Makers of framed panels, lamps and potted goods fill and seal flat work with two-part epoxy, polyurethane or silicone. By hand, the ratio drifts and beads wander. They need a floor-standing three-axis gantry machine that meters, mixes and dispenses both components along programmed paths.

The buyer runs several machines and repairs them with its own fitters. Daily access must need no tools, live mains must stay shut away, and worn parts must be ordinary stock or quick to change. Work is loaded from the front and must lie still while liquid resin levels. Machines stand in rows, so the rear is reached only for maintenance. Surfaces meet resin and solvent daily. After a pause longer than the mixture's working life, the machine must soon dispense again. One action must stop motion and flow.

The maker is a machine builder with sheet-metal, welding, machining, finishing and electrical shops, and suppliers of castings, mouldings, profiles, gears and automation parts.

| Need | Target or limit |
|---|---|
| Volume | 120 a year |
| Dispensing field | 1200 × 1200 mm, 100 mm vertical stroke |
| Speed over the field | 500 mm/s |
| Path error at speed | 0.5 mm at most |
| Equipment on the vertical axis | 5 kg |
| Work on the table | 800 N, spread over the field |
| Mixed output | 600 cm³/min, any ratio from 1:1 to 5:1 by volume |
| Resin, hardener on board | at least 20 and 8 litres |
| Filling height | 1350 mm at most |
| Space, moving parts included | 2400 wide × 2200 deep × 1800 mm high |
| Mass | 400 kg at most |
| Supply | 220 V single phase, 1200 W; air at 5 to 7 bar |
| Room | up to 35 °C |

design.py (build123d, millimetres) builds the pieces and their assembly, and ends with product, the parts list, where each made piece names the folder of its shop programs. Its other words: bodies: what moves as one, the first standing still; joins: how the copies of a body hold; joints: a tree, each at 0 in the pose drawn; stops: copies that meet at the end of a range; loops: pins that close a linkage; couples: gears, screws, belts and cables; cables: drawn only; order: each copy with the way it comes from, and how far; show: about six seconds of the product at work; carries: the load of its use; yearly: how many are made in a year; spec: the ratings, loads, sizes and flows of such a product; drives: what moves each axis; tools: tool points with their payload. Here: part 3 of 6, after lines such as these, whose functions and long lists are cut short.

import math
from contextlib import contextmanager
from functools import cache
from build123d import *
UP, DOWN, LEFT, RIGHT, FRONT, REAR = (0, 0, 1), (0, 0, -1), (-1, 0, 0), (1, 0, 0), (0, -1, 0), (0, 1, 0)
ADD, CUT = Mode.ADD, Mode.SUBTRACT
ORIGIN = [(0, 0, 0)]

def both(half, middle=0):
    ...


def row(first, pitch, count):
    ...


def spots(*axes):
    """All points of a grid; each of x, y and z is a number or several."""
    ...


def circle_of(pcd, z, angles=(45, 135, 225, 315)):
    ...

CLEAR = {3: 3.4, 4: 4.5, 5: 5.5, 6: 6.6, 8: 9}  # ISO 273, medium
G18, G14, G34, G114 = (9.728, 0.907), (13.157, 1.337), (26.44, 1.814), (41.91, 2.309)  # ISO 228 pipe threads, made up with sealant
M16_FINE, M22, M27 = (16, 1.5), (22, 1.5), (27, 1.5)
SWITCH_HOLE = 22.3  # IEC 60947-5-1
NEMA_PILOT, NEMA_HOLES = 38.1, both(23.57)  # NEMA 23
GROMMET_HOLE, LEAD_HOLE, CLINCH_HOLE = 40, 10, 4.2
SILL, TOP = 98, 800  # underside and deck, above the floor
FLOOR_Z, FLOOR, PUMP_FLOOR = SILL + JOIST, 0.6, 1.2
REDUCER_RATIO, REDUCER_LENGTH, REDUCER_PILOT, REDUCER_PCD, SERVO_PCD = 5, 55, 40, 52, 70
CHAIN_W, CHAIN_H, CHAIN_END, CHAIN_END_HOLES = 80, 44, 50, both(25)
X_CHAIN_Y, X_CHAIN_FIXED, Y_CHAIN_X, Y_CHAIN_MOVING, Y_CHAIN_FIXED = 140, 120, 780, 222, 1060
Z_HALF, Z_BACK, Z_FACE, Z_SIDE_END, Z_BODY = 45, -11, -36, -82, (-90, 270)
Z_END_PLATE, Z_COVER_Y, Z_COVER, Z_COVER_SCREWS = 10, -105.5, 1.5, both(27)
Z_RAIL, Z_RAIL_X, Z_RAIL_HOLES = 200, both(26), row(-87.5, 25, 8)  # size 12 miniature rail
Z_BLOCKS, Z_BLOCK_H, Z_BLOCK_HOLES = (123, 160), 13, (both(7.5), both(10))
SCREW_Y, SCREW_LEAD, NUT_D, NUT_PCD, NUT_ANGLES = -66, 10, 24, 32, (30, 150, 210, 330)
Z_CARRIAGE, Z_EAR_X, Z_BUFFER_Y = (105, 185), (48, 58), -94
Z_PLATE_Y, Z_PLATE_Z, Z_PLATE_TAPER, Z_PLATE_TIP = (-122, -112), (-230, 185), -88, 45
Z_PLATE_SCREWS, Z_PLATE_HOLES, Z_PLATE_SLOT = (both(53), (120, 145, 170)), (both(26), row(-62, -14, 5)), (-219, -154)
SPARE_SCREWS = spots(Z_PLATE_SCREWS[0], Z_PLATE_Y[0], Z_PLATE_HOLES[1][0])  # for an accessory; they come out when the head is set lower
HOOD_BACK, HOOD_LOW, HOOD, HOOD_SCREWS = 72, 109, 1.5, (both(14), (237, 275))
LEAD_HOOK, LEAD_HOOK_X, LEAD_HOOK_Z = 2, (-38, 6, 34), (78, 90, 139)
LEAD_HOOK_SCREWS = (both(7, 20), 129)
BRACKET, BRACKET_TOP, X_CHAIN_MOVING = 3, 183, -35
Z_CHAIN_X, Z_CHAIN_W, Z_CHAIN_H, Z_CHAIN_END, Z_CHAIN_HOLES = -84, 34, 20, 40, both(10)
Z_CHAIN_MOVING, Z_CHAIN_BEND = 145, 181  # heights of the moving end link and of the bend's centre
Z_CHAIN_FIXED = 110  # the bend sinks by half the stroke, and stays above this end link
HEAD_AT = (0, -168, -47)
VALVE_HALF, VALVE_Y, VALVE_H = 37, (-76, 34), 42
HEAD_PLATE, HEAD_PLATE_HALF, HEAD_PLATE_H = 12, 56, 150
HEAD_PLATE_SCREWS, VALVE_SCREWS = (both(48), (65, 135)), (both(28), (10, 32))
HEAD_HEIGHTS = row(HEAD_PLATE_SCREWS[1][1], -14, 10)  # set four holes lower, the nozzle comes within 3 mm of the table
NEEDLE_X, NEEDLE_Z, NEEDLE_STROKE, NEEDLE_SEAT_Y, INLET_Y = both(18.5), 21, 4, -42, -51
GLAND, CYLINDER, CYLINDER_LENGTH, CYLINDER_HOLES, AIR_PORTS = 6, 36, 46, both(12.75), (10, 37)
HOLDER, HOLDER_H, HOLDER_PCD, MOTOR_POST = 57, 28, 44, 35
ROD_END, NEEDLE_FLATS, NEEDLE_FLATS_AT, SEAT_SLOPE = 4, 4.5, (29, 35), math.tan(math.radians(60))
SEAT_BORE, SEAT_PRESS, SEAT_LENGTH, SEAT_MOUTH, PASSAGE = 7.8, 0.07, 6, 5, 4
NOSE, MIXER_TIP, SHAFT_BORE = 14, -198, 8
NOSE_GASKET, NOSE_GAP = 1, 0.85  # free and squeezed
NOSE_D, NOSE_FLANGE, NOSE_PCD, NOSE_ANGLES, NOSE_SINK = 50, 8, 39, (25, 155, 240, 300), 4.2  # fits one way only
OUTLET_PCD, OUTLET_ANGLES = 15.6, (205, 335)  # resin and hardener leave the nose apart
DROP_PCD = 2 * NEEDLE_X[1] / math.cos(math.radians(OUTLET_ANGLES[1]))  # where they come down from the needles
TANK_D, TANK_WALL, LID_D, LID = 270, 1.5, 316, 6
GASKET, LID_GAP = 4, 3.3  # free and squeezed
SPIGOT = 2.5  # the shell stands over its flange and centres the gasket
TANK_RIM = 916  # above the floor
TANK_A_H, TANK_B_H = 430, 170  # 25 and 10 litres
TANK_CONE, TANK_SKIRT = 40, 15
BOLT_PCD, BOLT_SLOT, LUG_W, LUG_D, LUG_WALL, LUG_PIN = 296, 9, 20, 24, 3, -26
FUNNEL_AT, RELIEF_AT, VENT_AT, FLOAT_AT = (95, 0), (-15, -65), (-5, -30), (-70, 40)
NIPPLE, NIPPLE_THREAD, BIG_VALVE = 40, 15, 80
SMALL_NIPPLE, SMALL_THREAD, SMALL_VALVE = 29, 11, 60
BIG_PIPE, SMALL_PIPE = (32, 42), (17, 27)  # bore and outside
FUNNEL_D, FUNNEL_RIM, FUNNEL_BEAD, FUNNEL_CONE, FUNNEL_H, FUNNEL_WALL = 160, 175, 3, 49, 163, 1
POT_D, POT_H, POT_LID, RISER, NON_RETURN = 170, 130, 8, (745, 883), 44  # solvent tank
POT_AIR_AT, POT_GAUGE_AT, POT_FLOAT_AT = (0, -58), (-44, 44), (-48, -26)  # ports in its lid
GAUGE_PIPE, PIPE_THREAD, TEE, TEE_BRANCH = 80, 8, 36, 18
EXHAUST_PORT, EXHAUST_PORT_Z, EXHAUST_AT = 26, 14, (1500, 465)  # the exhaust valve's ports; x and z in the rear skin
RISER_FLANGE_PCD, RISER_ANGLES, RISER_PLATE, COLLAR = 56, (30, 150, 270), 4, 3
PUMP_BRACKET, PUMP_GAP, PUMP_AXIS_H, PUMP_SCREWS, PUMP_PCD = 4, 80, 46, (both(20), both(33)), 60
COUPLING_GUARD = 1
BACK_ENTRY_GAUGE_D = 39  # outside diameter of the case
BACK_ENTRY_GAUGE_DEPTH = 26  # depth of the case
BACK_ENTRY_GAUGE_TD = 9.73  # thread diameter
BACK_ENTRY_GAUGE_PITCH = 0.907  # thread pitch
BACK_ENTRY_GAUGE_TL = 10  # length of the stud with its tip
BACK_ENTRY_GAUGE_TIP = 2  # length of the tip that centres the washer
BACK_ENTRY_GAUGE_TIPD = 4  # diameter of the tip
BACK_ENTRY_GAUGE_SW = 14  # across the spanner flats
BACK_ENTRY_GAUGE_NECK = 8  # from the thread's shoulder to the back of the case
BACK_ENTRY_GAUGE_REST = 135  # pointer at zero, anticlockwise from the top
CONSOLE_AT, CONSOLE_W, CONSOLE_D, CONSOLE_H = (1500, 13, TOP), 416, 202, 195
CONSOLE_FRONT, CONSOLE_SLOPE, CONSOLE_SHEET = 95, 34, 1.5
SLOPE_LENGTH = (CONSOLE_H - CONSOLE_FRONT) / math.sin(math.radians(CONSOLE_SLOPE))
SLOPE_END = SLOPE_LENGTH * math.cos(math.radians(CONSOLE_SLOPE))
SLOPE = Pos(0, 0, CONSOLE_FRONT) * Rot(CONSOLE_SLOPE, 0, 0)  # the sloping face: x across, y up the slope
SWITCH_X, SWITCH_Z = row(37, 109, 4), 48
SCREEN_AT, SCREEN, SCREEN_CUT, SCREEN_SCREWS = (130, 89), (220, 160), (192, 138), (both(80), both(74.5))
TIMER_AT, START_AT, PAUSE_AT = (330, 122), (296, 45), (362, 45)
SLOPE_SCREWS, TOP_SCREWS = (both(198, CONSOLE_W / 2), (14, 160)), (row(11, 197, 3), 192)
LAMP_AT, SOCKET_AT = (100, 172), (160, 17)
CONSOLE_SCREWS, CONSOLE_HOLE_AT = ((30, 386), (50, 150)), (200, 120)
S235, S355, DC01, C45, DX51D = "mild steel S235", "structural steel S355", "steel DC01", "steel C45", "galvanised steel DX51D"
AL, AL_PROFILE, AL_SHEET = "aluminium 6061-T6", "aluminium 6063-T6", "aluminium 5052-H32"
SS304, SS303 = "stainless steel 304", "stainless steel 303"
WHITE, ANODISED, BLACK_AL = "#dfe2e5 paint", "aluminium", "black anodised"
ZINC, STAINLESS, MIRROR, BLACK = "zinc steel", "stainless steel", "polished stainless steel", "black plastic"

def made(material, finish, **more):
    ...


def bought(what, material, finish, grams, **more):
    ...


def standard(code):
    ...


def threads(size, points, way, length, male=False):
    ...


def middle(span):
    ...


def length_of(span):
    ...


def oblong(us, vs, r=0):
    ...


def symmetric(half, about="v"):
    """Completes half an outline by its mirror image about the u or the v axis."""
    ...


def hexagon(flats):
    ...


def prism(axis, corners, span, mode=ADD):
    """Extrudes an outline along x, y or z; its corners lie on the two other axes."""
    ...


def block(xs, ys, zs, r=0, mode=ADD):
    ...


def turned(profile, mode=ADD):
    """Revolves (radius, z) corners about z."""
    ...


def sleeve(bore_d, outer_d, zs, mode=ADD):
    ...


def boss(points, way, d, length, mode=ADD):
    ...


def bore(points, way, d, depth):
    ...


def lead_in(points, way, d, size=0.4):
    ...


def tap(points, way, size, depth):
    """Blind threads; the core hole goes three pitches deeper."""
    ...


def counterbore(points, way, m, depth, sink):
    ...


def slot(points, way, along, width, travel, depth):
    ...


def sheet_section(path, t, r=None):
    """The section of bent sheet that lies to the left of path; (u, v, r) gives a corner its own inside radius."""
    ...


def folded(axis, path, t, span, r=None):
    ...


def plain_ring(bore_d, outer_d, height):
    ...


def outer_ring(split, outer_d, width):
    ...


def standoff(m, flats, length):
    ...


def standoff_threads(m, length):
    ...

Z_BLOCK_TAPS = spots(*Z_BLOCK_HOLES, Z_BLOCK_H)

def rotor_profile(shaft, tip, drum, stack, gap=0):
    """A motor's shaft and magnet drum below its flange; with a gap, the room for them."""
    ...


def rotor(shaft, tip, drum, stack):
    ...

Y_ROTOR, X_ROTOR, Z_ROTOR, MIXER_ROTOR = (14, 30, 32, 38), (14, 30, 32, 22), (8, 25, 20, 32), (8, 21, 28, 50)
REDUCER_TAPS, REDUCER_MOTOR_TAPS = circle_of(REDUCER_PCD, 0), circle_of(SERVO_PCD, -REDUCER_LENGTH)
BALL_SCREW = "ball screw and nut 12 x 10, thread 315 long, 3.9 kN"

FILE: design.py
@bought(BALL_SCREW, "bearing steel", "ground steel", 150)
def make_ball_nut():
    with BuildPart() as nut:
        turned([(6.03, -30), (NUT_D / 2 - 0.5, -30), (NUT_D / 2 - 0.02, -29.5), (NUT_D / 2 - 0.02, 0), (20, 0), (20, 10), (6.03, 10)])
        for s in (-1, 1):
            block(both(20), (s * 15, s * 21), (0, 10), mode=CUT)
        bore(circle_of(NUT_PCD, 0, NUT_ANGLES), UP, CLEAR[4], 10)
    return nut.part


Z_CARRIAGE_FRONT = Z_COVER_Y + 2.5
Z_CARRIAGE_SCREWS = [(rail + x, Z_CARRIAGE_FRONT, at + z) for rail in Z_RAIL_X for at in Z_BLOCKS for z, x, _ in Z_BLOCK_TAPS]


@made(AL, BLACK_AL)
def make_z_carriage():
    back, wing, (ear_in, ear_out) = Z_FACE - Z_BLOCK_H, Z_SIDE_END - 3, Z_EAR_X
    with BuildPart() as carriage:
        prism("z", symmetric([(40.5, back), (40.5, wing), (ear_out, wing), (ear_out, Z_PLATE_Y[1]), (ear_in, Z_PLATE_Y[1]),
                              (ear_in, Z_CARRIAGE_FRONT)]), Z_CARRIAGE)
        with Locations((0, SCREW_Y, Z_CARRIAGE[1])):
            bore(ORIGIN, DOWN, 14, length_of(Z_CARRIAGE))
            bore(ORIGIN, DOWN, NUT_D, 32)
            lead_in(ORIGIN, DOWN, NUT_D)
            tap(circle_of(NUT_PCD, 0, NUT_ANGLES), DOWN, 4, 8)
        bore(Z_CARRIAGE_SCREWS, REAR, CLEAR[3], back - Z_CARRIAGE_FRONT)
        bore(Z_CARRIAGE_SCREWS, REAR, 6, 22)
        tap(spots(Z_PLATE_SCREWS[0], Z_PLATE_Y[1], Z_PLATE_SCREWS[1]), REAR, 5, 12)
    return carriage.part


@made(AL, ANODISED)
def make_z_plate():
    half, thick, front = Z_EAR_X[1], length_of(Z_PLATE_Y), Z_PLATE_Y[0]
    with BuildPart() as plate:
        prism("y", symmetric([(Z_PLATE_TIP, Z_PLATE_Z[0], 3), (half, Z_PLATE_TAPER), (half, Z_PLATE_Z[1], 2)]), Z_PLATE_Y)
        bore(spots(Z_PLATE_SCREWS[0], front, Z_PLATE_SCREWS[1]), REAR, CLEAR[5], thick)
        bore([(x, front, HEAD_AT[2] + z) for x in HEAD_PLATE_SCREWS[0] for z in HEAD_HEIGHTS], REAR, 5, thick)
        bore(spots(Z_PLATE_HOLES[0], front, Z_PLATE_HOLES[1]) + SPARE_SCREWS, REAR, 4, thick)
        slot(spots(Z_PLATE_HOLES[0], front, middle(Z_PLATE_SLOT)), REAR, UP, CLEAR[4], length_of(Z_PLATE_SLOT), thick)
    return plate.part


@made(DC01, WHITE)
def make_z_cover():
    with BuildPart() as cover:
        prism("y", oblong(both(Z_HALF), (Z_BODY[0] - Z_END_PLATE, Z_BODY[1] + Z_END_PLATE), 2), (-Z_COVER, 0))
        bore(spots(Z_COVER_SCREWS, 0, (Z_BODY[0] - Z_END_PLATE / 2, Z_BODY[1] + Z_END_PLATE / 2)), FRONT, 3.8, Z_COVER)
    return cover.part


@made(DC01, WHITE)
def make_z_hood():
    with BuildPart() as hood:
        folded("z", [(Z_HALF, Z_BACK + 0.5), (Z_HALF, HOOD_BACK), (-Z_HALF, HOOD_BACK), (-Z_HALF, Z_BACK + 0.5)], HOOD, (HOOD_LOW, Z_BODY[1] - 0.5))
        prism("y", oblong(both(Z_HALF - 5), (Z_BODY[1] - 10, Z_BODY[1] + Z_END_PLATE), 2), (HOOD_BACK - HOOD, HOOD_BACK))
        for xs, zs in (HOOD_SCREWS, LEAD_HOOK_SCREWS):
            bore(spots(xs, HOOD_BACK, zs), FRONT, 3.8, HOOD)
    return hood.part


@made(DC01, "black paint")
def make_lead_hook():  # hangs under the hood and keeps the Z motor's leads off the beam
    (tip, left, right), (low, ledge, top) = LEAD_HOOK_X, LEAD_HOOK_Z
    with BuildPart() as hook:
        prism("y", [(tip, low, 2), (right, low, 2), (right, top, 2), (left, top, 2), (left, ledge, 3), (tip + 6, ledge, 3),
                    (tip + 6, HOOD_LOW - 8, 2), (tip, HOOD_LOW - 8, 2)], (0, LEAD_HOOK))
        bore(spots(LEAD_HOOK_SCREWS[0], 0, LEAD_HOOK_SCREWS[1]), REAR, 3, LEAD_HOOK)
    return hook.part


@made(DC01, WHITE)
def make_chain_bracket():  # spot-welded to the hood
    face, tongue = HOOD_BACK + BRACKET, both(Z_CHAIN_W / 2, Z_CHAIN_X)
    with BuildPart() as bracket:
        folded("x", [(X_CHAIN_Y + CHAIN_W / 2, BRACKET_TOP), (HOOD_BACK, BRACKET_TOP), (HOOD_BACK, HOOD_LOW + 10)], BRACKET, (tongue[0], -15))
        prism("y", oblong(tongue, both(Z_CHAIN_END / 2, Z_CHAIN_FIXED), 3), (HOOD_BACK, face))
        bore([(Z_CHAIN_X, face, Z_CHAIN_FIXED + z) for z in Z_CHAIN_HOLES], FRONT, CLEAR[4], BRACKET)
        bore([(X_CHAIN_MOVING, X_CHAIN_Y + y, BRACKET_TOP) for y in CHAIN_END_HOLES], DOWN, CLEAR[5], BRACKET)
    return bracket.part


@made(DC01, "black paint")
def make_z_chain_plate():
    with BuildPart() as plate:
        prism("y", oblong((Z_CHAIN_X - Z_CHAIN_W / 2, -46), both(33), 3), (-BRACKET, 0))
        bore(spots(Z_CHAIN_X, 0, Z_CHAIN_HOLES), FRONT, CLEAR[4], BRACKET)
        bore([(Z_PLATE_SCREWS[0][0], 0, z - Z_CHAIN_MOVING) for z in Z_PLATE_SCREWS[1]], FRONT, CLEAR[5], BRACKET)
    return plate.part


@bought("hexagon standoff M4 x 80, male-female, steel", "steel", ZINC, 26, threads=standoff_threads(4, 80))
def make_lower_stop_post():
    return standoff(4, 7, 80)


@bought("hexagon standoff M4 x 10, male-female, steel", "steel", ZINC, 3, threads=standoff_threads(4, 10))
def make_upper_stop_post():
    return standoff(4, 7, 10)


# ================================================================ mixing head
CYLINDER_SCREWS = [(at + x, VALVE_Y[0], NEEDLE_Z + z) for at in NEEDLE_X for x in CYLINDER_HOLES for z in CYLINDER_HOLES]
BEARING_Z, MIXER_SEAT = VALVE_H - 3, 6.007
SEAL_Z, SEAL_D, SEAL_H, BUSH_Z, WEEP_Y, WEEP_Z = 24.5, 11, 3.4, 28, 6.5, 33
MIXER_MOTOR_Z = VALVE_H + HOLDER_H + MOTOR_POST


@made(AL, BLACK_AL)
def make_valve_body():  # resin, hardener and flush each have their own passage down to the mixer
    needles, drops, floor = spots(NEEDLE_X, VALVE_Y[0], NEEDLE_Z), circle_of(DROP_PCD, 0, OUTLET_ANGLES), NOSE_FLANGE + NOSE_GAP
    to_seat = NEEDLE_SEAT_Y - VALVE_Y[0]
    with BuildPart() as body:
        block(both(VALVE_HALF), VALVE_Y, (0, VALVE_H), 1)
        bore(needles, REAR, 14, 4.2)  # rod seal
        bore(needles, REAR, 8, to_seat)  # needle guide and resin chamber
        bore(needles, REAR, SEAT_BORE, to_seat + SEAT_LENGTH)  # reamed in line with the guide
        bore(needles, REAR, 6, round(drops[0][1] + PASSAGE / 2 + 0.5) - VALVE_Y[0])
        bore(drops, UP, PASSAGE, NEEDLE_Z)
        for s in (-1, 1):
            inward = (-s, 0, 0)
            tap([(s * VALVE_HALF, INLET_Y, NEEDLE_Z)], inward, G14, 9)  # resin
            bore([(s * VALVE_HALF, INLET_Y, NEEDLE_Z)], inward, 6, VALVE_HALF - NEEDLE_X[1])
            tap([(s * VALVE_HALF, 0, NEEDLE_Z)], inward, G18, 8)  # solvent and purge air wash the seal's lip and go down the shaft
            bore([(s * VALVE_HALF, 0, NEEDLE_Z)], inward, 5, VALVE_HALF)
        bore(ORIGIN, UP, SHAFT_BORE, VALVE_H)
        bore([(0, 0, SEAL_Z)], UP, SEAL_D, VALVE_H)
        bore([(0, 0, BUSH_Z)], UP, 19, VALVE_H)
        lead_in([(0, 0, VALVE_H)], DOWN, 19)
        bore([(-VALVE_HALF, WEEP_Y, WEEP_Z)], RIGHT, 4, VALVE_HALF)  # a leak shows here and stays out of the bearings
        bore(ORIGIN, UP, NOSE_D, floor)
        tap(circle_of(NOSE_PCD, floor, NOSE_ANGLES), UP, 4, 9)
        tap(circle_of(HOLDER_PCD, VALVE_H, row(0, 90, 4)), DOWN, 4, 9)
        tap(CYLINDER_SCREWS, REAR, 4, 9)
        tap(spots(VALVE_SCREWS[0], VALVE_Y[1], VALVE_SCREWS[1]), FRONT, 5, 12)
    return body.part


@made("acetal (POM)", "white plastic")
def make_needle_seat():  # a wearing part: the needle's cone beds into it
    r = (SEAT_BORE + SEAT_PRESS) / 2
    with BuildPart() as seat:
        turned([(SEAT_MOUTH / 2, 0), (r, 0), (r, SEAT_LENGTH - 1), (r - 0.3, SEAT_LENGTH), (PASSAGE / 2, SEAT_LENGTH),
                (PASSAGE / 2, (SEAT_MOUTH - PASSAGE) / 2 * SEAT_SLOPE)])
    return seat.part


@made(SS303, STAINLESS)
def make_seal_bush():  # backs the mixer seal against the bearings' outer rings, and drains to the weep hole
    with BuildPart() as bush:
        turned([(3.2, BUSH_Z), (9.45, BUSH_Z), (9.45, BEARING_Z), (5.5, BEARING_Z), (5.5, BUSH_Z + 3), (3.2, BUSH_Z + 3)])
        sleeve(15, 20, both(2.5, WEEP_Z), CUT)
        bore([(0, 0, WEEP_Z)], LEFT, 3, 10)
    return bush.part


@made(AL, BLACK_AL)
def make_head_plate():
    back = VALVE_Y[1] + HEAD_PLATE
    with BuildPart() as plate:
        prism("y", oblong(both(HEAD_PLATE_HALF), (0, HEAD_PLATE_H), 3), (VALVE_Y[1], back))
        counterbore(spots(VALVE_SCREWS[0], back, VALVE_SCREWS[1]), FRONT, 5, HEAD_PLATE, 6)
        bore(spots(HEAD_PLATE_SCREWS[0], back, HEAD_PLATE_SCREWS[1]), FRONT, CLEAR[5], HEAD_PLATE)
    return plate.part


@made(AL, BLACK_AL)
def make_gland_plate():
    with BuildPart() as plate:
        prism("y", oblong(both(VALVE_HALF), (0, VALVE_H), 1), (-GLAND, 0))
        bore(spots(NEEDLE_X, 0, NEEDLE_Z), FRONT, 9, GLAND)
        bore([(x, 0, z) for x, _, z in CYLINDER_SCREWS], FRONT, CLEAR[4], GLAND)
    return plate.part


def on_needle_cone(r):
    """The point of radius r on the needle's cone, measured from the cylinder's face."""
    return r, GLAND + NEEDLE_SEAT_Y - VALVE_Y[0] + (SEAT_MOUTH / 2 - r) * SEAT_SLOPE


@made(SS303, "ground steel")
def make_needle():  # screwed into the piston rod by its flats, with thread lock
    with BuildPart() as needle:
        turned([(0, ROD_END - 7), (2, ROD_END - 7), (2.5, ROD_END - 6.5), (2.5, ROD_END - 1.6), (1.9, ROD_END - 1.6), (1.9, ROD_END),
                (3.98, ROD_END), (3.98, 24), (2.75, 27), on_needle_cone(2.75), on_needle_cone(1.5), (0, on_needle_cone(1.5)[1])])
        for s in (-1, 1):
            block((s * NEEDLE_FLATS / 2, s * 4), both(4), NEEDLE_FLATS_AT, mode=CUT)
    return needle.part


@bought("rod seal 8 x 14 x 4, EPDM u-cup", "rubber EPDM", "black rubber", 0.6)
def make_rod_seal():
    with BuildPart() as seal:
        turned([(4, 0), (7, 0), (7.2, 4), (6.2, 4), (5.5, 2), (4.8, 4), (3.8, 4)])
    return seal.part

@bought("spring-energised rotary shaft seal 6 x 11 x 3.4, graphite-filled PTFE, 50 bar", "PTFE", BLACK, 0.5, flexible=True)
def make_mixer_seal():
    r = SEAL_D / 2
    with BuildPart() as seal:
        turned([(r, 0), (r + 0.15, 0.5), (r, 1.5), (r, SEAL_H), (3.05, SEAL_H), (3.05, 1.5), (2.85, 0.5), (3.05, 0), (3.6, 0), (3.6, 2.2),
                (r - 0.6, 2.2), (r - 0.6, 0)])
    return seal.part


AIR_CYLINDER = "compact air cylinder, bore 20, stroke 5, double acting, with stroke adjuster"
CYLINDER_PORTS = spots(0, CYLINDER / 2, AIR_PORTS)


@bought(AIR_CYLINDER, "aluminium", BLACK_AL, 130, threads=threads(5, CYLINDER_PORTS, FRONT, 5))
def make_needle_cylinder():
    with BuildPart() as barrel:
        block(both(CYLINDER / 2), both(CYLINDER / 2), (0, CYLINDER_LENGTH), 3)
        turned([(0, CYLINDER_LENGTH), (7, CYLINDER_LENGTH), (7, CYLINDER_LENGTH + 6), (10.5, CYLINDER_LENGTH + 6),
                (10.5, CYLINDER_LENGTH + 20, 1.5), (0, CYLINDER_LENGTH + 20)])
        bore(ORIGIN, UP, 8.06, 20)
        bore([(0, 0, 17)], UP, 20.06, 9 + NEEDLE_STROKE)  # the needle seats 1 mm before the stroke ends
        bore(spots(CYLINDER_HOLES, CYLINDER_HOLES, 0), UP, CLEAR[4], CYLINDER_LENGTH)
        bore(CYLINDER_PORTS, FRONT, 5, 5)
    return barrel.part


@bought(AIR_CYLINDER, "steel", "steel", 22, threads=threads(5, [(0, 0, -ROD_END)], UP, 9))
def make_needle_piston():
    with BuildPart() as piston:
        turned([(2.5, -ROD_END), (4, -ROD_END), (4, 18), (10, 18), (10, 26), (0, 26), (0, 9 - ROD_END), (2.5, 9 - ROD_END)])
        for s in (-1, 1):  # spanner flats
            block((s * 3.5, s * 5), both(4), (-ROD_END, -0.5), mode=CUT)
    return piston.part


@bought(AIR_CYLINDER, "steel", "nickel", 12)
def make_adjuster_ring():
    with BuildPart() as ring:
        sleeve(14, 27, (CYLINDER_LENGTH, CYLINDER_LENGTH + 6))
    return ring.part


@bought("push-in fitting M5, 6 mm tube", "brass", "brass", 6, threads=threads(5, ORIGIN, DOWN, 4, male=True))
def make_air_fitting():
    with BuildPart() as fitting:
        prism("z", hexagon(11), (0, 9))
        turned([(0, -4), (2.5, -4), (2.5, 0), (5.4, 0), (5.4, 14), (4.2, 14), (4.2, 15.5), (5.4, 15.5), (5.4, 17), (0, 17)])
        bore([(0, 0, 17)], DOWN, 6, 12)
        bore([(0, 0, 17)], DOWN, 2.5, 21)
    return fitting.part


def elbow(size, reach, rise, hose):
    """An angle fitting whose thread points to -z and whose hose leaves along +x."""
    d = size[0]
    with BuildPart() as fitting:
        boss(ORIGIN, DOWN, d, 7)
        prism("z", hexagon(round(d + 4)), (0, 7))
        boss(ORIGIN, UP, hose + 5, reach + hose / 2 + 3)
        boss([(0, 0, reach)], RIGHT, hose + 3, rise)
        prism("x", [(y, reach + z) for y, z in hexagon(hose + 5)], (rise - 9, rise))
        bore([(0, 0, -7)], UP, hose - 3, reach + 8)
        bore([(0, 0, reach)], RIGHT, hose - 2, rise)
    return fitting.part


@bought("hose elbow G1/4 for 10 mm PTFE hose", SS304, STAINLESS, 45, threads=threads(G14, ORIGIN, DOWN, 7, male=True))
def make_resin_elbow():
    return elbow(G14, 18, 22, 10)


@bought("angle check valve G1/8 for 6 mm tube", "brass", "nickel", 24, threads=threads(G18, ORIGIN, DOWN, 7, male=True))
def make_check_valve():
    return elbow(G18, 22, 30, 6)


RESIN_COCK = "angle plug cock G1/4 for 10 mm PTFE hose, T lever"


@bought(RESIN_COCK, SS304, STAINLESS, 80, threads=threads(G14, ORIGIN, DOWN, 7, male=True))
def make_resin_cock():
    with BuildPart() as cock:
        add(elbow(G14, 46, 22, 10))
        turned([(0, 41), (5.53, 41), (5.53, 51), (3.03, 51), (3.03, 54), (0, 54)], CUT)
    return cock.part


@bought(RESIN_COCK, "PA6-GF30", BLACK, 14)
def make_resin_cock_lever():
    with BuildPart() as plug:
        turned([(0, 41.03), (5.5, 41.03), (5.5, 50.97), (3, 50.97), (3, 60), (0, 60)])
        prism("z", symmetric([(38, 5, 4), (0, 9, 20), (-28, 5, 4)], "u"), (58, 70))
        bore([(0, 0, 41)], UP, 6, 7)
        bore([(0, 0, 46)], RIGHT, 5, 6)
    return plug.part


@made(AL, BLACK_AL)
def make_bearing_holder():
    with BuildPart() as holder:
        block(both(HOLDER / 2), both(HOLDER / 2), (0, HOLDER_H), 3)
        bore(ORIGIN, UP, 14, HOLDER_H)
        bore(ORIGIN, UP, 19, 9.2)  # two 626
        lead_in(ORIGIN, UP, 19)
        counterbore(circle_of(HOLDER_PCD, HOLDER_H, row(0, 90, 4)), DOWN, 4, HOLDER_H, 6)
        tap(spots(NEMA_HOLES, NEMA_HOLES, HOLDER_H), DOWN, 4, 8)
    return holder.part


@standard("BEARING 626")
def make_mixer_bearing_inner():
    return plain_ring(6, 10.2, 6)


@standard("BEARING 626")
def make_mixer_bearing_outer():
    return outer_ring(10.2, 19, 6)


@made(SS303, "ground steel")
def make_mixer_shaft():  # its bearing seat is ground to m5
    top = MIXER_MOTOR_Z - 22
    with BuildPart() as shaft:
        turned([(0, 4), (1.5, 4), (2, 4.5), (2, 11.4), (1.5, 11.4), (1.5, 13), (2.5, 13), (3, 14), (3, BEARING_Z - 2), (4.5, BEARING_Z - 2),
                (4.5, BEARING_Z), (MIXER_SEAT / 2, BEARING_Z), (MIXER_SEAT / 2, BEARING_Z + 13), (3, BEARING_Z + 14),
                (3, top - 0.5), (2.5, top), (0, top)])
        block((2.5, 4), both(3), (top - 10, top), mode=CUT)
    return shaft.part


@bought("beam coupling 20 x 25, bores 6 and 8", "aluminium", ANODISED, 17,
        threads=threads(4, [(3, 0, 6)], RIGHT, 6.5) + threads(4, [(4, 0, 19)], RIGHT, 5.5))
def make_mixer_coupling():
    with BuildPart() as coupling:
        turned([(3, 0), (10, 0), (10, 25), (4, 25), (4, 12.5), (3, 12.5)])
        for z in (10, 12.5, 15):
            sleeve(15, 21, both(0.4, z), CUT)
        bore(spots(0, 0, (6, 19)), RIGHT, 4, 10)
    return coupling.part


@bought("hexagon standoff M4 x 35, male-female, steel", "steel", ZINC, 11, threads=standoff_threads(4, MOTOR_POST))
def make_motor_post():
    return standoff(4, 7, MOTOR_POST)


MIXER_MOTOR = "brushless motor 57 mm, 48 V 100 W, 0.3 N m, 3000 rpm, with Hall encoder"


@bought(MIXER_MOTOR, "aluminium", "black paint", 560)
def make_mixer_motor():
    with BuildPart() as case:
        block(both(28.2), both(28.2), (-5, 0), 3)
        turned([(0, -90), (28, -90, 3), (28, -5), (0, -5)])
        boss(ORIGIN, UP, NEMA_PILOT, 1.6)
        bore(spots(NEMA_HOLES, NEMA_HOLES, 0), DOWN, CLEAR[4], 5)
        turned(rotor_profile(*MIXER_ROTOR, gap=0.3), CUT)
    return case.part


@bought(MIXER_MOTOR, "steel", "steel", 240)
def make_mixer_motor_rotor():
    return rotor(*MIXER_ROTOR)


@made(SS303, STAINLESS)
def make_nose():  # takes a bell mixer's M27 x 1.5 nut; resin and hardener first meet below it, in the throw-away tube
    r, rim, outlets = M27[0] / 2, NOSE_D / 2 - 0.15, circle_of(OUTLET_PCD, NOSE_FLANGE, OUTLET_ANGLES)
    with BuildPart() as nose:
        turned([(SHAFT_BORE / 2, -NOSE), (r - 1, -NOSE), (r, 1 - NOSE), (r, -2.5), (r - 1.2, -2.5), (r - 1.2, 0), (rim, 0),
                (rim, NOSE_FLANGE - 0.5), (rim - 0.5, NOSE_FLANGE), (SHAFT_BORE / 2, NOSE_FLANGE)])
        for x, y, z in circle_of((OUTLET_PCD + DROP_PCD) / 2, NOSE_FLANGE, OUTLET_ANGLES):
            slot([(x, y, z)], DOWN, (x, y, 0), PASSAGE + 0.2, (DROP_PCD - OUTLET_PCD) / 2, PASSAGE)
        bore(outlets, DOWN, PASSAGE, NOSE + NOSE_FLANGE)
        counterbore(circle_of(NOSE_PCD, 0, NOSE_ANGLES), UP, 4, NOSE_FLANGE, NOSE_SINK)
    return nose.part


@made("rubber EPDM", "black rubber")
def make_nose_gasket():
    with BuildPart() as gasket:
        sleeve(SHAFT_BORE, NOSE_D - 0.6, (0, NOSE_GASKET))
        bore(circle_of(DROP_PCD, 0, OUTLET_ANGLES), UP, PASSAGE, NOSE_GASKET)
        bore(circle_of(NOSE_PCD, 0, NOSE_ANGLES), UP, CLEAR[4], NOSE_GASKET)
    return gasket.part


@bought("retaining nut for bell mixers, M27 x 1.5", "aluminium", BLACK_AL, 20, threads=threads(M27, [(0, 0, -2)], DOWN, 12))
def make_mixer_nut():
    r = M27[0] / 2
    with BuildPart() as nut:
        turned([(r, -2), (17.5, -2, 1), (17.5, -17), (12, -26), (9, -26), (11.4, -NOSE - 2), (r, -NOSE - 2)])
        bore(circle_of(37, -2, row(0, 30, 12)), DOWN, 4, 20)
    return nut.part


MIXER = "disposable dynamic mixer, bell inlet, 13 mm, 12 elements"


@bought(MIXER, "PP", "clear", 11)
def make_mixing_tube():
    tip = MIXER_TIP
    with BuildPart() as pipe:
        turned([(10, -NOSE), (12.5, -NOSE), (12.5, -NOSE - 2), (11.2, -NOSE - 2), (8, -NOSE - 13), (8, tip + 26), (4, tip + 8), (2.5, tip),
                (1.2, tip), (2.5, tip + 8), (6.5, tip + 27), (6.5, -NOSE - 12)])
    return pipe.part


@bought(MIXER, "acetal (POM)", "#8c3a6e plastic", 7, threads=threads(4, [(0, 0, 13)], DOWN, 10))
def make_mixing_element():
    with BuildPart() as element:
        turned([(2, 13), (3.5, 13), (3.5, 0), (2.5, -2), (2.5, MIXER_TIP + 32), (0, MIXER_TIP + 32), (0, 3), (2, 3)])
        for k in range(12):
            with Locations(Pos(0, 0, -28 - 12 * k) * Rot(0, 0, 90 * k)):
                Cylinder(6.1, 1.2, rotation=(35, 0, 0))
    return element.part


# ================================================================ tanks, funnels and valves
def tank_shell(height, d=TANK_D, top=SPIGOT):  # rolled, with one seam; it hangs from z = 0
    with BuildPart() as shell:
        sleeve(d - 2 * TANK_WALL, d, (-height, top))
    return shell.part


@made(SS304, MIRROR)
def make_large_tank_shell():
    return tank_shell(TANK_A_H)


@made(SS304, MIRROR)
def make_small_tank_shell():
    return tank_shell(TANK_B_H)


def spun(mandrel, t):
    """Sheet spun over a mandrel, which is given from the middle outward and upward."""
    with BuildPart() as dish:
        turned(sheet_section(mandrel[::-1], t))
    return dish.part


OUTLET_HOLE = SMALL_PIPE[1] + 0.2
TANK_BOTTOM = [(OUTLET_HOLE / 2, 0), (25, 0, 10), (TANK_D / 2 - TANK_WALL, TANK_CONE, 10), (TANK_D / 2 - TANK_WALL, TANK_CONE + TANK_SKIRT)]
FUNNEL = [(10, 0), (20, 0, 2), (FUNNEL_D / 2 - FUNNEL_WALL, FUNNEL_CONE, 4), (FUNNEL_D / 2 - FUNNEL_WALL, FUNNEL_H - FUNNEL_BEAD - 1, 2),
          (FUNNEL_RIM / 2 - FUNNEL_WALL, FUNNEL_H - FUNNEL_BEAD, 2.5), (FUNNEL_RIM / 2 - FUNNEL_WALL, FUNNEL_H)]  # the rim's bead stays open
POT_HALF = [(OUTLET_HOLE / 2, 0), (25, 0, 20), (POT_D / 2 - TANK_WALL, 30, 25), (POT_D / 2 - TANK_WALL, POT_H)]


@made(SS304, STAINLESS)
def make_tank_bottom():
    return spun(TANK_BOTTOM, TANK_WALL)


@made(SS304, MIRROR)
def make_funnel():
    return spun(FUNNEL, FUNNEL_WALL)


@made(SS304, STAINLESS)
def make_solvent_tank_half():  # the lower half of 5 litres; works at 2 bar and bears the full air supply
    return spun(POT_HALF, TANK_WALL)


@made(SS304, STAINLESS)
def make_solvent_tank_shell():
    return tank_shell(POT_H, POT_D, 0)


@made(SS304, STAINLESS)
def make_solvent_tank_lid():  # air, gauge and level switch have their own ports, apart from the fill pipe
    with BuildPart() as lid:
        sleeve(OUTLET_HOLE, POT_D + 4, (0, POT_LID))
        bore([(*POT_AIR_AT, 0), (*POT_GAUGE_AT, 0)], UP, G14[0], POT_LID)
        bore([(*POT_FLOAT_AT, 0)], UP, G34[0], POT_LID)
    return lid.part


def bolt_ring():
    boss(ORIGIN, UP, LID_D, LID)
    for x, y, z in circle_of(BOLT_PCD + 20, 0):
        slot([(x, y, z)], UP, (x, y, 0), BOLT_SLOT, 20, LID)


@made(SS304, STAINLESS)
def make_tank_flange():
    with BuildPart() as flange:
        bolt_ring()
        bore(ORIGIN, UP, TANK_D + 0.2, LID)
    return flange.part


@made(SS304, STAINLESS)
def make_tank_lid():
    with BuildPart() as lid:
        bolt_ring()
        bore([(*FUNNEL_AT, 0)], UP, BIG_PIPE[1] + 0.2, LID)
        bore([(*RELIEF_AT, 0), (*VENT_AT, 0)], UP, G14[0], LID)
        bore([(*FLOAT_AT, 0)], UP, G18[0], LID)
    return lid.part


@made("rubber EPDM", "grey rubber")
def make_lid_gasket():
    return plain_ring(TANK_D + 0.5, BOLT_PCD - 12, GASKET)


@made(SS304, MIRROR)
def make_tank_lug():  # also the tank's foot on the deck
    with BuildPart() as lug:
        block(both(LUG_W / 2), (0, LUG_D), (TOP - TANK_RIM, -LID))
        block(both(LUG_W / 2 - LUG_WALL), (LUG_WALL, LUG_D), (TOP - TANK_RIM, -LID), mode=CUT)
        bore([(-LUG_W / 2, (BOLT_PCD - TANK_D) / 2, LUG_PIN)], RIGHT, 8, LUG_W)
    return lug.part


@made(SS304, STAINLESS)
def make_lug_foot():
    with BuildPart() as foot:
        block(both(LUG_W / 2 - LUG_WALL - 0.2), (LUG_WALL, LUG_D - 2), (0, LID), 1)
        bore([(0, (BOLT_PCD - TANK_D) / 2, 0)], UP, 6, LID)
    return foot.part


@bought("spring pin ISO 8752 8 x 20, stainless", SS304, STAINLESS, 5)
def make_lug_pin():
    return plain_ring(5, 8, LUG_W)


@bought("swing bolt DIN 444 M8 x 50, stainless", SS304, STAINLESS, 28, threads=threads(8, [(0, 0, 50)], DOWN, 26, male=True))
def make_swing_bolt():
    with BuildPart() as bolt:
        boss([(0, -4.5, 0)], REAR, 18, 9)
        boss(ORIGIN, UP, 8, 50)
        bore([(0, -4.5, 0)], REAR, 8.05, 9)
    return bolt.part


@bought("ring nut M8, stainless, ring 45", SS304, MIRROR, 45, threads=threads(8, ORIGIN, UP, 11))
def make_ring_nut():
    with BuildPart() as nut:
        turned([(0, 0), (10, 0), (10, 4), (8, 11), (0, 11)])
        with Locations((0, 0, 28)):
            Torus(19.5, 3, rotation=(90, 0, 0))
        bore(ORIGIN, UP, 8, 16)
    return nut.part


def nipple(size, length, thread, bore_d, body_d):
    r = size[0] / 2
    with BuildPart() as pipe:
        turned([(bore_d / 2, 0), (body_d / 2, 0), (body_d / 2, length - thread - 4), (r - 1.6, length - thread - 4), (r - 1.6, length - thread),
                (r, length - thread), (r, length - 1.5), (r - 1.5, length), (bore_d / 2, length)])
    return pipe.part


@made(SS304, STAINLESS, threads=threads(G114, [(0, 0, NIPPLE)], DOWN, NIPPLE_THREAD, male=True))
def make_funnel_nipple():  # G1 1/4
    return nipple(G114, NIPPLE, NIPPLE_THREAD, *BIG_PIPE)


@made(SS304, STAINLESS, threads=threads(G34, [(0, 0, SMALL_NIPPLE)], DOWN, SMALL_THREAD, male=True))
def make_outlet_nipple():  # G3/4
    return nipple(G34, SMALL_NIPPLE, SMALL_THREAD, *SMALL_PIPE)


@made(SS304, STAINLESS, threads=threads(G34, [(0, 0, length_of(RISER))], DOWN, SMALL_THREAD, male=True))
def make_solvent_riser():  # G3/4
    return nipple(G34, length_of(RISER), SMALL_THREAD, *SMALL_PIPE)


@made(SS304, STAINLESS)
def make_riser_flange():
    with BuildPart() as flange:
        sleeve(OUTLET_HOLE, RISER_FLANGE_PCD + 18, (-LID, 0))
        bore(circle_of(RISER_FLANGE_PCD, 0, RISER_ANGLES), DOWN, 5, LID)
    return flange.part


@made(SS304, STAINLESS)
def make_funnel_collar():  # backs the solvent funnel's floor round its thin neck
    return plain_ring(OUTLET_HOLE, BIG_PIPE[1], COLLAR)


def valve_housing(size, length, passage):
    """A full-bore ball valve along z, its stem along +x."""
    ball, flats = 0.75 * passage, round(size[0] + 6)
    with BuildPart() as body:
        prism("z", hexagon(flats), (-length / 2, 12 - length / 2))
        prism("z", hexagon(flats), (length / 2 - 12, length / 2))
        turned([(0, 12 - length / 2), (ball + 4, 12 - length / 2, 3), (ball + 4, length / 2 - 12, 3), (0, length / 2 - 12)])
        boss(spots(0, 0, (length / 2 - 18, 15 - length / 2)), UP, 2 * ball + 10, 3)  # cast bands
        boss(ORIGIN, RIGHT, 18, ball + 14)
        Sphere(ball + 0.03, mode=CUT)
        bore([(0, 0, -length / 2)], UP, passage, length)
        bore(ORIGIN, RIGHT, 9.06, ball + 14)
        for s in (-1, 1):
            bore([(0, 0, s * length / 2)], (0, 0, -s), size[0], length / 5)
    return body.part


def valve_ball(passage, reach):
    ball = 0.75 * passage
    with BuildPart() as plug:
        Sphere(ball)
        boss(ORIGIN, RIGHT, 9, ball + 24)
        prism("x", hexagon(13), (ball + 17, ball + 22))
        folded("z", [(ball + 17, -10), (ball + 17, 16), (ball + 28, 28), (ball + 28, reach)], 2.5, both(9))
        bore([(0, -ball, 0)], REAR, passage, 2 * ball)
    return plug.part


def valve_threads(size, length):
    return threads(size, [(0, 0, -length / 2)], UP, length / 5) + threads(size, [(0, 0, length / 2)], DOWN, length / 5)


FILL_VALVE, SHUT_VALVE = "ball valve G1 1/4, female, lever, stainless, 25 bar", "ball valve G3/4, female, lever, stainless, 30 bar"


@bought(FILL_VALVE, SS304, STAINLESS, 600, threads=valve_threads(G114, BIG_VALVE))
def make_fill_valve():
    return valve_housing(G114, BIG_VALVE, 30)


@bought(FILL_VALVE, SS304, STAINLESS, 180)
def make_fill_valve_lever():
    return valve_ball(30, 84)


@bought(SHUT_VALVE, SS304, STAINLESS, 230, threads=valve_threads(G34, SMALL_VALVE))
def make_shut_valve():
    return valve_housing(G34, SMALL_VALVE, 19)


@bought(SHUT_VALVE, SS304, "#12a58c plastic", 70)
def make_shut_valve_lever():
    return valve_ball(19, 88)


def safety_valve():
    with BuildPart() as valve:
        prism("z", hexagon(19), (0, 10))
        turned([(0, -6), (G14[0] / 2, -6), (G14[0] / 2, 0), (9, 0), (9, 40), (10, 40), (10, 50), (6, 58), (2, 58), (2, 66), (0, 66)])
        with Locations((0, 0, 74)):
            Torus(10, 1, rotation=(0, 90, 0))
        bore([(0, 0, -6)], UP, 7, 14)
        bore([(0, -10, 22)], REAR, 5, 20)
    return valve.part


@bought("safety valve G1/4 with test ring, set to 0.5 bar", "brass", "brass", 70, threads=threads(G14, ORIGIN, DOWN, 6, male=True))
def make_safety_valve():
    return safety_valve()


@bought("safety valve G1/4 with test ring, set to 3 bar", "brass", "brass", 70, threads=threads(G14, ORIGIN, DOWN, 6, male=True))
def make_solvent_safety_valve():  # its ring also vents the tank by hand
    return safety_valve()


@bought("barrel nipple G1/4 x 80, stainless", SS304, STAINLESS, 50,
        threads=threads(G14, ORIGIN, UP, PIPE_THREAD, male=True) + threads(G14, [(0, 0, GAUGE_PIPE)], DOWN, PIPE_THREAD, male=True))
def make_gauge_pipe():
    return plain_ring(8, G14[0], GAUGE_PIPE)


@bought("female tee G1/4 with a G1/8 branch, stainless", SS304, STAINLESS, 55, threads=threads(G18, [(TEE_BRANCH, 0, TEE / 2)], LEFT, 11)
        + threads(G14, ORIGIN, UP, PIPE_THREAD + 1) + threads(G14, [(0, 0, TEE)], DOWN, PIPE_THREAD + 1))
def make_gauge_tee():
    branch = [(TEE_BRANCH, 0, TEE / 2)]
    with BuildPart() as tee:
        boss(ORIGIN, UP, 19, TEE)
        boss(branch, LEFT, 15, TEE_BRANCH)
        bore(ORIGIN, UP, 8, TEE)
        bore(ORIGIN, UP, G14[0], PIPE_THREAD + 1)
        bore([(0, 0, TEE)], DOWN, G14[0], PIPE_THREAD + 1)
        bore(branch, LEFT, G18[0], 11)
        bore(branch, LEFT, 5, TEE_BRANCH)
    return tee.part


GAUGE = "back-entry pressure gauge 40, 0 to 4 bar, G1/8"  # behind the console, on the solvent tank


@bought(GAUGE, "brass", "brass", 23, threads=threads((BACK_ENTRY_GAUGE_TD, BACK_ENTRY_GAUGE_PITCH), ORIGIN, DOWN, 8, male=True))
def make_back_entry_gauge_stem():
    down, up = (Align.CENTER, Align.CENTER, Align.MAX), (Align.CENTER, Align.CENTER, Align.MIN)
    with BuildPart() as stem:
        Box(BACK_ENTRY_GAUGE_SW, BACK_ENTRY_GAUGE_SW, BACK_ENTRY_GAUGE_NECK, align=up)  # the spanner flats
        Cylinder(BACK_ENTRY_GAUGE_TD / 2, BACK_ENTRY_GAUGE_TL - BACK_ENTRY_GAUGE_TIP, align=down)
        chamfer(stem.edges().group_by(Axis.Z)[0], BACK_ENTRY_GAUGE_PITCH / 2)
        Cylinder(BACK_ENTRY_GAUGE_TIPD / 2, BACK_ENTRY_GAUGE_TL, align=down)
        Cylinder(BACK_ENTRY_GAUGE_TIPD / 4, BACK_ENTRY_GAUGE_TL + 2, align=down, mode=Mode.SUBTRACT)
    return stem.part


@bought(GAUGE, S235, "black paint", 47)
def make_back_entry_gauge_case():
    up = (Align.CENTER, Align.CENTER, Align.MIN)
    with BuildPart() as case:
        with Locations((0, 0, BACK_ENTRY_GAUGE_NECK)):
            Cylinder(BACK_ENTRY_GAUGE_D / 2 - 1, BACK_ENTRY_GAUGE_DEPTH, align=up)
        fillet(case.edges().group_by(Axis.Z)[0], 2)
        with Locations((0, 0, BACK_ENTRY_GAUGE_NECK + BACK_ENTRY_GAUGE_DEPTH - 6)):
            Cylinder(BACK_ENTRY_GAUGE_D / 2, 6, align=up)  # the ring that holds the window
        fillet(case.edges().group_by(Axis.Z)[-1], 0.9)
        with Locations((0, 0, BACK_ENTRY_GAUGE_NECK + BACK_ENTRY_GAUGE_DEPTH - 5)):
            Cylinder(BACK_ENTRY_GAUGE_D / 2 - 2.5, 5, align=up, mode=Mode.SUBTRACT)
    return case.part


@bought(GAUGE, "aluminium", "white paint", 1.5)
def make_back_entry_gauge_dial():
    with BuildPart() as dial:
        with BuildSketch(Plane.XY.offset(BACK_ENTRY_GAUGE_NECK + BACK_ENTRY_GAUGE_DEPTH - 5)):
            Circle(BACK_ENTRY_GAUGE_D / 2 - 2.6)
            with PolarLocations(BACK_ENTRY_GAUGE_D * 0.385, 51, -45, 270, endpoint=True):
                Rectangle(BACK_ENTRY_GAUGE_D * 0.03, BACK_ENTRY_GAUGE_D * 0.005, mode=Mode.SUBTRACT)
            with PolarLocations(BACK_ENTRY_GAUGE_D * 0.37, 11, -45, 270, endpoint=True):
                Rectangle(BACK_ENTRY_GAUGE_D * 0.06, BACK_ENTRY_GAUGE_D * 0.012, mode=Mode.SUBTRACT)
        extrude(amount=0.5)
    return dial.part


@bought(GAUGE, "aluminium", "black paint", 0.15)
def make_back_entry_gauge_pointer():
    with BuildPart() as pointer:
        with BuildSketch(Plane.XY.offset(BACK_ENTRY_GAUGE_NECK + BACK_ENTRY_GAUGE_DEPTH - 4.3)):
            Circle(BACK_ENTRY_GAUGE_D * 0.05)
            with Locations(Location((0, 0, 0), (0, 0, BACK_ENTRY_GAUGE_REST))):
                Polygon((-BACK_ENTRY_GAUGE_D * 0.025, -BACK_ENTRY_GAUGE_D * 0.13), (BACK_ENTRY_GAUGE_D * 0.025, -BACK_ENTRY_GAUGE_D * 0.13), (BACK_ENTRY_GAUGE_D * 0.004, BACK_ENTRY_GAUGE_D * 0.36), (-BACK_ENTRY_GAUGE_D * 0.004, BACK_ENTRY_GAUGE_D * 0.36), align=None)
        extrude(amount=0.5)
    return pointer.part


@bought("quick exhaust valve G1/4, stainless with PTFE disc, for 6 mm supply and 8 mm exhaust tube", SS304, STAINLESS, 110,
        threads=threads(G14, ORIGIN, DOWN, 7, male=True))
def make_exhaust_valve():  # except during a flush it shuts the air line and opens the tank to the rear wall
    centre = [(0, 0, EXHAUST_PORT_Z)]
    with BuildPart() as valve:
        block(both(11), both(11), (0, 26), 2)
        boss(ORIGIN, DOWN, G14[0], 7)
        for way in (FRONT, LEFT):
            boss(centre, way, 14, EXHAUST_PORT)
        bore(centre, FRONT, 6, EXHAUST_PORT)
        bore(centre, LEFT, 8, EXHAUST_PORT)
        bore([(0, 0, -7)], UP, 9, EXHAUST_PORT_Z + 12)
    return valve.part


@bought("bulkhead union M16 x 1.5 for 8 mm PTFE tube", "brass", "nickel", 30, threads=threads(M16_FINE, ORIGIN, DOWN, 14, male=True))
def make_exhaust_union():  # takes the hose to the shop's waste can and extraction
    with BuildPart() as union:
        prism("z", hexagon(19), (0, 5))
        boss([(0, 0, -14)], UP, 16, 30)
        bore([(0, 0, -14)], UP, 8, 30)
    return union.part


@bought("non-return valve G3/4, male to female, springless floating ball, stainless, 16 bar", SS304, STAINLESS, 170,
        threads=threads(G34, ORIGIN, UP, SMALL_THREAD + 1) + threads(G34, [(0, 0, NON_RETURN)], UP, SMALL_THREAD, male=True))
def make_fill_check_valve():  # solvent runs down through it, but pressure cannot blow up into the funnel
    with BuildPart() as valve:
        prism("z", hexagon(32), (0, NON_RETURN))
        boss([(0, 0, NON_RETURN)], UP, G34[0], SMALL_THREAD)
        bore(ORIGIN, UP, G34[0], SMALL_THREAD + 1)
        bore(ORIGIN, UP, SMALL_PIPE[0], NON_RETURN + SMALL_THREAD)
    return valve.part


@bought("two-level float switch G3/4, fitted from outside, 220 long, stainless, 24 V, 10 bar", SS304, STAINLESS, 150,
        threads=threads(G34, ORIGIN, DOWN, POT_LID, male=True))
def make_solvent_float_switch():  # sounds the buzzer when the tank is full
    with BuildPart() as probe:
        prism("z", hexagon(32), (0, 10))
        boss(ORIGIN, DOWN, G34[0], POT_LID)
        boss(ORIGIN, DOWN, 8, 220)
        for z in (-40, -200):
            turned([(0, z - 14), (11, z - 14, 6), (11, z + 14, 6), (0, z + 14)])
    return probe.part


VENT_COCK = "mini ball valve G1/4, male, wing lever"


@bought(VENT_COCK, "brass", "nickel", 35, threads=threads(G14, ORIGIN, DOWN, 6, male=True))
def make_vent_cock():
    with BuildPart() as cock:
        prism("z", [(y, x) for x, y in hexagon(17)], (0, 30))
        boss(ORIGIN, DOWN, G14[0], 6)
        bore([(0, 0, -6)], UP, 5, 36)
        bore([(-5, 0, 18)], RIGHT, 10.06, 10)
        bore([(0, 0, 18)], RIGHT, 5.06, 10)
    return cock.part


@bought(VENT_COCK, "PA6", "#12a58c plastic", 5)
def make_vent_cock_lever():
    with BuildPart() as plug:
        boss([(-4.97, 0, 18)], RIGHT, 10, 9.94)
        boss([(0, 0, 18)], RIGHT, 5, 12)
        prism("y", oblong((9.5, 26), both(10, 18), 3), both(3))
        bore([(0, 0, 12)], UP, 5, 12)  # drawn open: the tank breathes through it
    return plug.part


def float_switch(length):
    with BuildPart() as probe:
        boss([(0, 0, 10)], DOWN, G18[0], 10)
        prism("z", hexagon(14), (-6, 0))
        boss(ORIGIN, DOWN, 8, length)
        for z in (-45, 20 - length):
            turned([(0, z - 14), (14, z - 14, 8), (14, z + 14, 8), (0, z + 14)])
    return probe.part


@bought("two-level float switch G1/8, 400 long, stainless, 24 V", SS304, STAINLESS, 110, threads=threads(G18, ORIGIN, UP, 10, male=True))
def make_long_float_switch():
    return float_switch(400)


@bought("two-level float switch G1/8, 160 long, stainless, 24 V", SS304, STAINLESS, 70, threads=threads(G18, ORIGIN, UP, 10, male=True))
def make_short_float_switch():
    return float_switch(160)


@bought("hose tail G3/4 with strainer, stainless", SS304, STAINLESS, 80, threads=threads(G34, ORIGIN, DOWN, 11, male=True))
def make_hose_tail():
    with BuildPart() as tail:
        boss(ORIGIN, DOWN, G34[0], 11)
        prism("z", hexagon(30), (0, 8))
        turned([(0, 8), (9, 8), (9, 20), (10, 20), (9, 28), (10, 28), (8.5, 36), (0, 36)])
        bore([(0, 0, -11)], UP, 14, 47)
    return tail.part


@bought("compression union G3/4 for 6 mm PTFE tube, stainless", SS304, STAINLESS, 85, threads=threads(G34, ORIGIN, DOWN, 11, male=True))
def make_solvent_union():
    with BuildPart() as union:
        boss(ORIGIN, DOWN, G34[0], 11)
        prism("z", hexagon(30), (0, 8))
        prism("z", hexagon(14), (8, 24))
        bore([(0, 0, -11)], UP, 4, 35)
        bore([(0, 0, 12)], UP, 6, 12)
    return union.part


SUCTION_Z = FLOOR_Z + PUMP_FLOOR + PUMP_AXIS_H + 46  # where a suction hose begins on its pump's tail


def suction_length(tank_height):
    return round(TANK_RIM - tank_height - TANK_CONE - TANK_SKIRT - SMALL_NIPPLE - SMALL_VALVE - SUCTION_Z)


@bought("suction hose 18 x 25, EPDM, 121 long", "rubber EPDM", "black rubber", 35)
def make_resin_suction_hose():
    return plain_ring(18, 25, suction_length(TANK_A_H))


@bought("suction hose 18 x 25, EPDM, 381 long", "rubber EPDM", "black rubber", 110)
def make_hardener_suction_hose():
    return plain_ring(18, 25, suction_length(TANK_B_H))


@bought("worm-drive hose clip DIN 3017, 16-27 x 9, stainless", SS304, STAINLESS, 14)
def make_hose_clip():
    with BuildPart() as clip:
        sleeve(24.6, 26, (0, 9))
        block((-20, -12.6), both(9), (0, 9), 2)
    return clip.part


# ================================================================ metering pumps
PUMP_FACE = PUMP_GAP / 2 + PUMP_BRACKET
PUMP_TAPS, PUMP_PORT_Z = circle_of(PUMP_PCD, 0), -32


@made(S235, ZINC)
def make_pump_bracket():
    top = PUMP_AXIS_H + 34
    with BuildPart() as bracket:
        folded("y", [(-PUMP_FACE, top), (-PUMP_FACE, 0), (PUMP_FACE, 0), (PUMP_FACE, top)], PUMP_BRACKET, both(42))
        bore(spots(*PUMP_SCREWS, 0), UP, CLEAR[6], PUMP_BRACKET)
        bore([(-PUMP_FACE, 0, PUMP_AXIS_H)], RIGHT, REDUCER_PILOT + 0.4, 2 * PUMP_FACE)
        for s, taps in ((-1, REDUCER_TAPS), (1, PUMP_TAPS)):
            bore([(s * PUMP_FACE, y, PUMP_AXIS_H + z) for y, z, _ in taps], (-s, 0, 0), 6, PUMP_BRACKET)
    return bracket.part


@made(DX51D, ZINC)
def make_coupling_guard():
    with BuildPart() as guard:
        folded("x", symmetric([(-40, PUMP_BRACKET), (-22.5, PUMP_BRACKET), (-22.5, PUMP_AXIS_H + 23, 20)]), COUPLING_GUARD, both(33))
        bore(spots(*PUMP_SCREWS, PUMP_BRACKET), UP, 7, COUPLING_GUARD)
    return guard.part


def pump_housing(length):
    with BuildPart() as housing:
        block(both(36), both(36), (-length, 0), 6)
        prism("z", hexagon(19), (-length - 16, -length))  # relief valve
        boss(ORIGIN, UP, REDUCER_PILOT - 0.04, 3)
        turned(rotor_profile(12, 32, 24, 26, gap=0.3), CUT)
        bore(PUMP_TAPS, DOWN, 5, 10)
        bore([(0, 36, PUMP_PORT_Z)], FRONT, G34[0], 13)
        bore([(-36, 0, PUMP_PORT_Z)], RIGHT, G14[0], 10)
    return housing.part


PUMP_THREADS = threads(5, PUMP_TAPS, DOWN, 10) + threads(G34, [(0, 36, PUMP_PORT_Z)], FRONT, 13) + threads(G14, [(-36, 0, PUMP_PORT_Z)], RIGHT, 10)
RESIN_PUMP, HARDENER_PUMP = (f"gear metering pump, {cc} cm3 a turn, with relief valve set to 20 bar" for cc in (6, 3))


@bought(RESIN_PUMP, "steel", "ground steel", 2400, threads=PUMP_THREADS)
def make_resin_pump():
    return pump_housing(70)


@bought(RESIN_PUMP, "steel", "steel", 140)
def make_resin_pump_shaft():
    return rotor(12, 32, 24, 26)


@bought(HARDENER_PUMP, "steel", "ground steel", 2000, threads=PUMP_THREADS)
def make_hardener_pump():
    return pump_housing(58)


@bought(HARDENER_PUMP, "steel", "steel", 140)
def make_hardener_pump_shaft():
    return rotor(12, 32, 24, 26)


PUMP_MOTOR = "closed-loop stepper gear motor NEMA 23, 48 V 3 A, 10:1, 5 N m, with encoder"


@bought(PUMP_MOTOR, "steel", "black paint", 1800, threads=threads(5, REDUCER_TAPS, DOWN, 10))
def make_pump_motor():
    with BuildPart() as case:
        boss(ORIGIN, DOWN, 60, REDUCER_LENGTH)
        boss(ORIGIN, UP, REDUCER_PILOT - 0.04, 3)
        block(both(28.2), both(28.2), (-REDUCER_LENGTH - 76, -REDUCER_LENGTH), 5)
        boss([(0, 0, -REDUCER_LENGTH - 76)], DOWN, 50, 20)  # encoder
        turned(rotor_profile(14, 35, 36, 10, gap=0.3), CUT)
        bore(REDUCER_TAPS, DOWN, 5, 10)
    return case.part


@bought(PUMP_MOTOR, "steel", "steel", 150)
def make_pump_motor_shaft():
    return rotor(14, 35, 36, 10)


@bought("jaw coupling 40 x 66, bores 12 and 14", "aluminium", ANODISED, 170,
        threads=threads(5, [(7, 0, -22)], RIGHT, 12) + threads(5, [(6, 0, 22)], RIGHT, 13))
def make_pump_coupling():
    with BuildPart() as coupling:
        turned([(7, -33), (20, -33), (20, -8), (19, -8), (19, 8), (20, 8), (20, 33), (6, 33), (6, 0), (7, 0)])
        bore(spots(0, 0, both(22)), RIGHT, 5, 20)
    return coupling.part


# ================================================================ console
@made(DC01, WHITE)
def make_console_shell():
    t = CONSOLE_SHEET
    with BuildPart() as shell:
        folded("x", [(0, CONSOLE_FRONT - 2), (0, 0), (CONSOLE_D, 0), (CONSOLE_D, CONSOLE_H - t), (CONSOLE_D - 17, CONSOLE_H - t)], t, (t, CONSOLE_W - t))
        bore(spots(SWITCH_X, 0, SWITCH_Z), REAR, SWITCH_HOLE, t)
        bore(spots(*CONSOLE_SCREWS, 0), UP, 6, t)
        bore([(*CONSOLE_HOLE_AT, 0)], UP, GROMMET_HOLE, t)
        bore(spots(*TOP_SCREWS, CONSOLE_H), DOWN, CLINCH_HOLE, 2 * t)
    return shell.part


def console_side(side):
    """The outer face is x = 0; side is 1 where the flange under the sloping panel points to +x."""
    t, tilt = CONSOLE_SHEET, math.radians(CONSOLE_SLOPE)
    start, end = 6, SLOPE_LENGTH - 10

    def on_slope(up, under):
        return up * math.cos(tilt) + under * math.sin(tilt), CONSOLE_FRONT + up * math.sin(tilt) - under * math.cos(tilt)

    with BuildPart() as ledge:
        folded("y", [(0, -12), (0, -t), (side * 18, -t)][::-side], t, (start, end))
        bore(spots(side * SLOPE_SCREWS[0][0], SLOPE_SCREWS[1], 0), DOWN, CLINCH_HOLE, 2 * t)
    edge = [on_slope(end + 2, t + 0.1), on_slope(end + 2, 4 * t), on_slope(start - 2, 4 * t), on_slope(start - 2, t + 0.1)]
    with BuildPart() as cheek:
        prism("x", [(0, 0), (CONSOLE_D, 0), (CONSOLE_D, CONSOLE_H - t - 0.1), on_slope(SLOPE_LENGTH - 0.5, t + 0.1), *edge, (0, CONSOLE_FRONT - 2)], (0, side * t))
        add(SLOPE * ledge.part)
        if side < 0:
            bore([(0, *SOCKET_AT)], LEFT, 16.2, t)  # GX16
    return cheek.part


@made(DC01, WHITE)
def make_console_left_side():
    return console_side(1)


@made(DC01, WHITE)
def make_console_right_side():
    return console_side(-1)


@made(DC01, WHITE)
def make_console_panel():
    t = CONSOLE_SHEET
    with BuildPart() as panel:
        folded("x", [(CONSOLE_D, CONSOLE_H), (SLOPE_END, CONSOLE_H), (0, CONSOLE_FRONT)], t, (0, CONSOLE_W))
        with BuildSketch(Plane(SLOPE)):
            with Locations(SCREEN_AT):
                RectangleRounded(*SCREEN_CUT, 1)
                with Locations(*spots(*SCREEN_SCREWS, 0)):
                    Circle(CLEAR[3] / 2)
            with Locations(TIMER_AT):
                Rectangle(45, 45)  # IEC 61554, 48 x 48
            with Locations(START_AT, PAUSE_AT):
                Circle(SWITCH_HOLE / 2)
            with Locations(*spots(*SLOPE_SCREWS, 0)):
                Circle(2)
        extrude(amount=-t, mode=CUT)
        bore(spots(*TOP_SCREWS, CONSOLE_H), DOWN, 4, t)
        bore([(*LAMP_AT, CONSOLE_H)], DOWN, 16.2, t)
    return panel.part


@bought("self-clinching nut M3 for 1.5 mm sheet", "steel", ZINC, 0.4, threads=threads(3, [(0, 0, 1.4)], DOWN, 3))
def make_clinch_nut():
    with BuildPart() as nut:
        turned([(1.5, -1.6), (3.15, -1.6), (3.15, 0), (CLINCH_HOLE / 2, 0), (CLINCH_HOLE / 2, 1.4), (1.5, 1.4)])
    return nut.part


TOUCH_PANEL = "touch screen 7 inch, 24 V 7 W"

@bought(TOUCH_PANEL, "ABS", "#e6e8ea plastic", 520, threads=threads(3, spots(*SCREEN_SCREWS, 0), UP, 5))
def make_touch_panel():
    with BuildPart() as case:
        block(both(SCREEN[0] / 2), both(SCREEN[1] / 2), (0, 7), 4)
        chamfer(case.edges().group_by(Axis.Z)[-1], 1)
        block(both(SCREEN_CUT[0] / 2 - 0.5), both(SCREEN_CUT[1] / 2 - 0.5), (-30, 0), 3)
        block(both(78), (-42, 50), (5, 7), mode=CUT)
        bore(spots(*SCREEN_SCREWS, 0), UP, 3, 5)
    return case.part


@bought(TOUCH_PANEL, "glass", "#b9c0c8 plastic", 60)
def make_touch_glass():
    with BuildPart() as glass:
        block(both(78), (-42, 50), (5, 6))
    return glass.part


TIMER = "panel timer 48 x 48, 24 V"
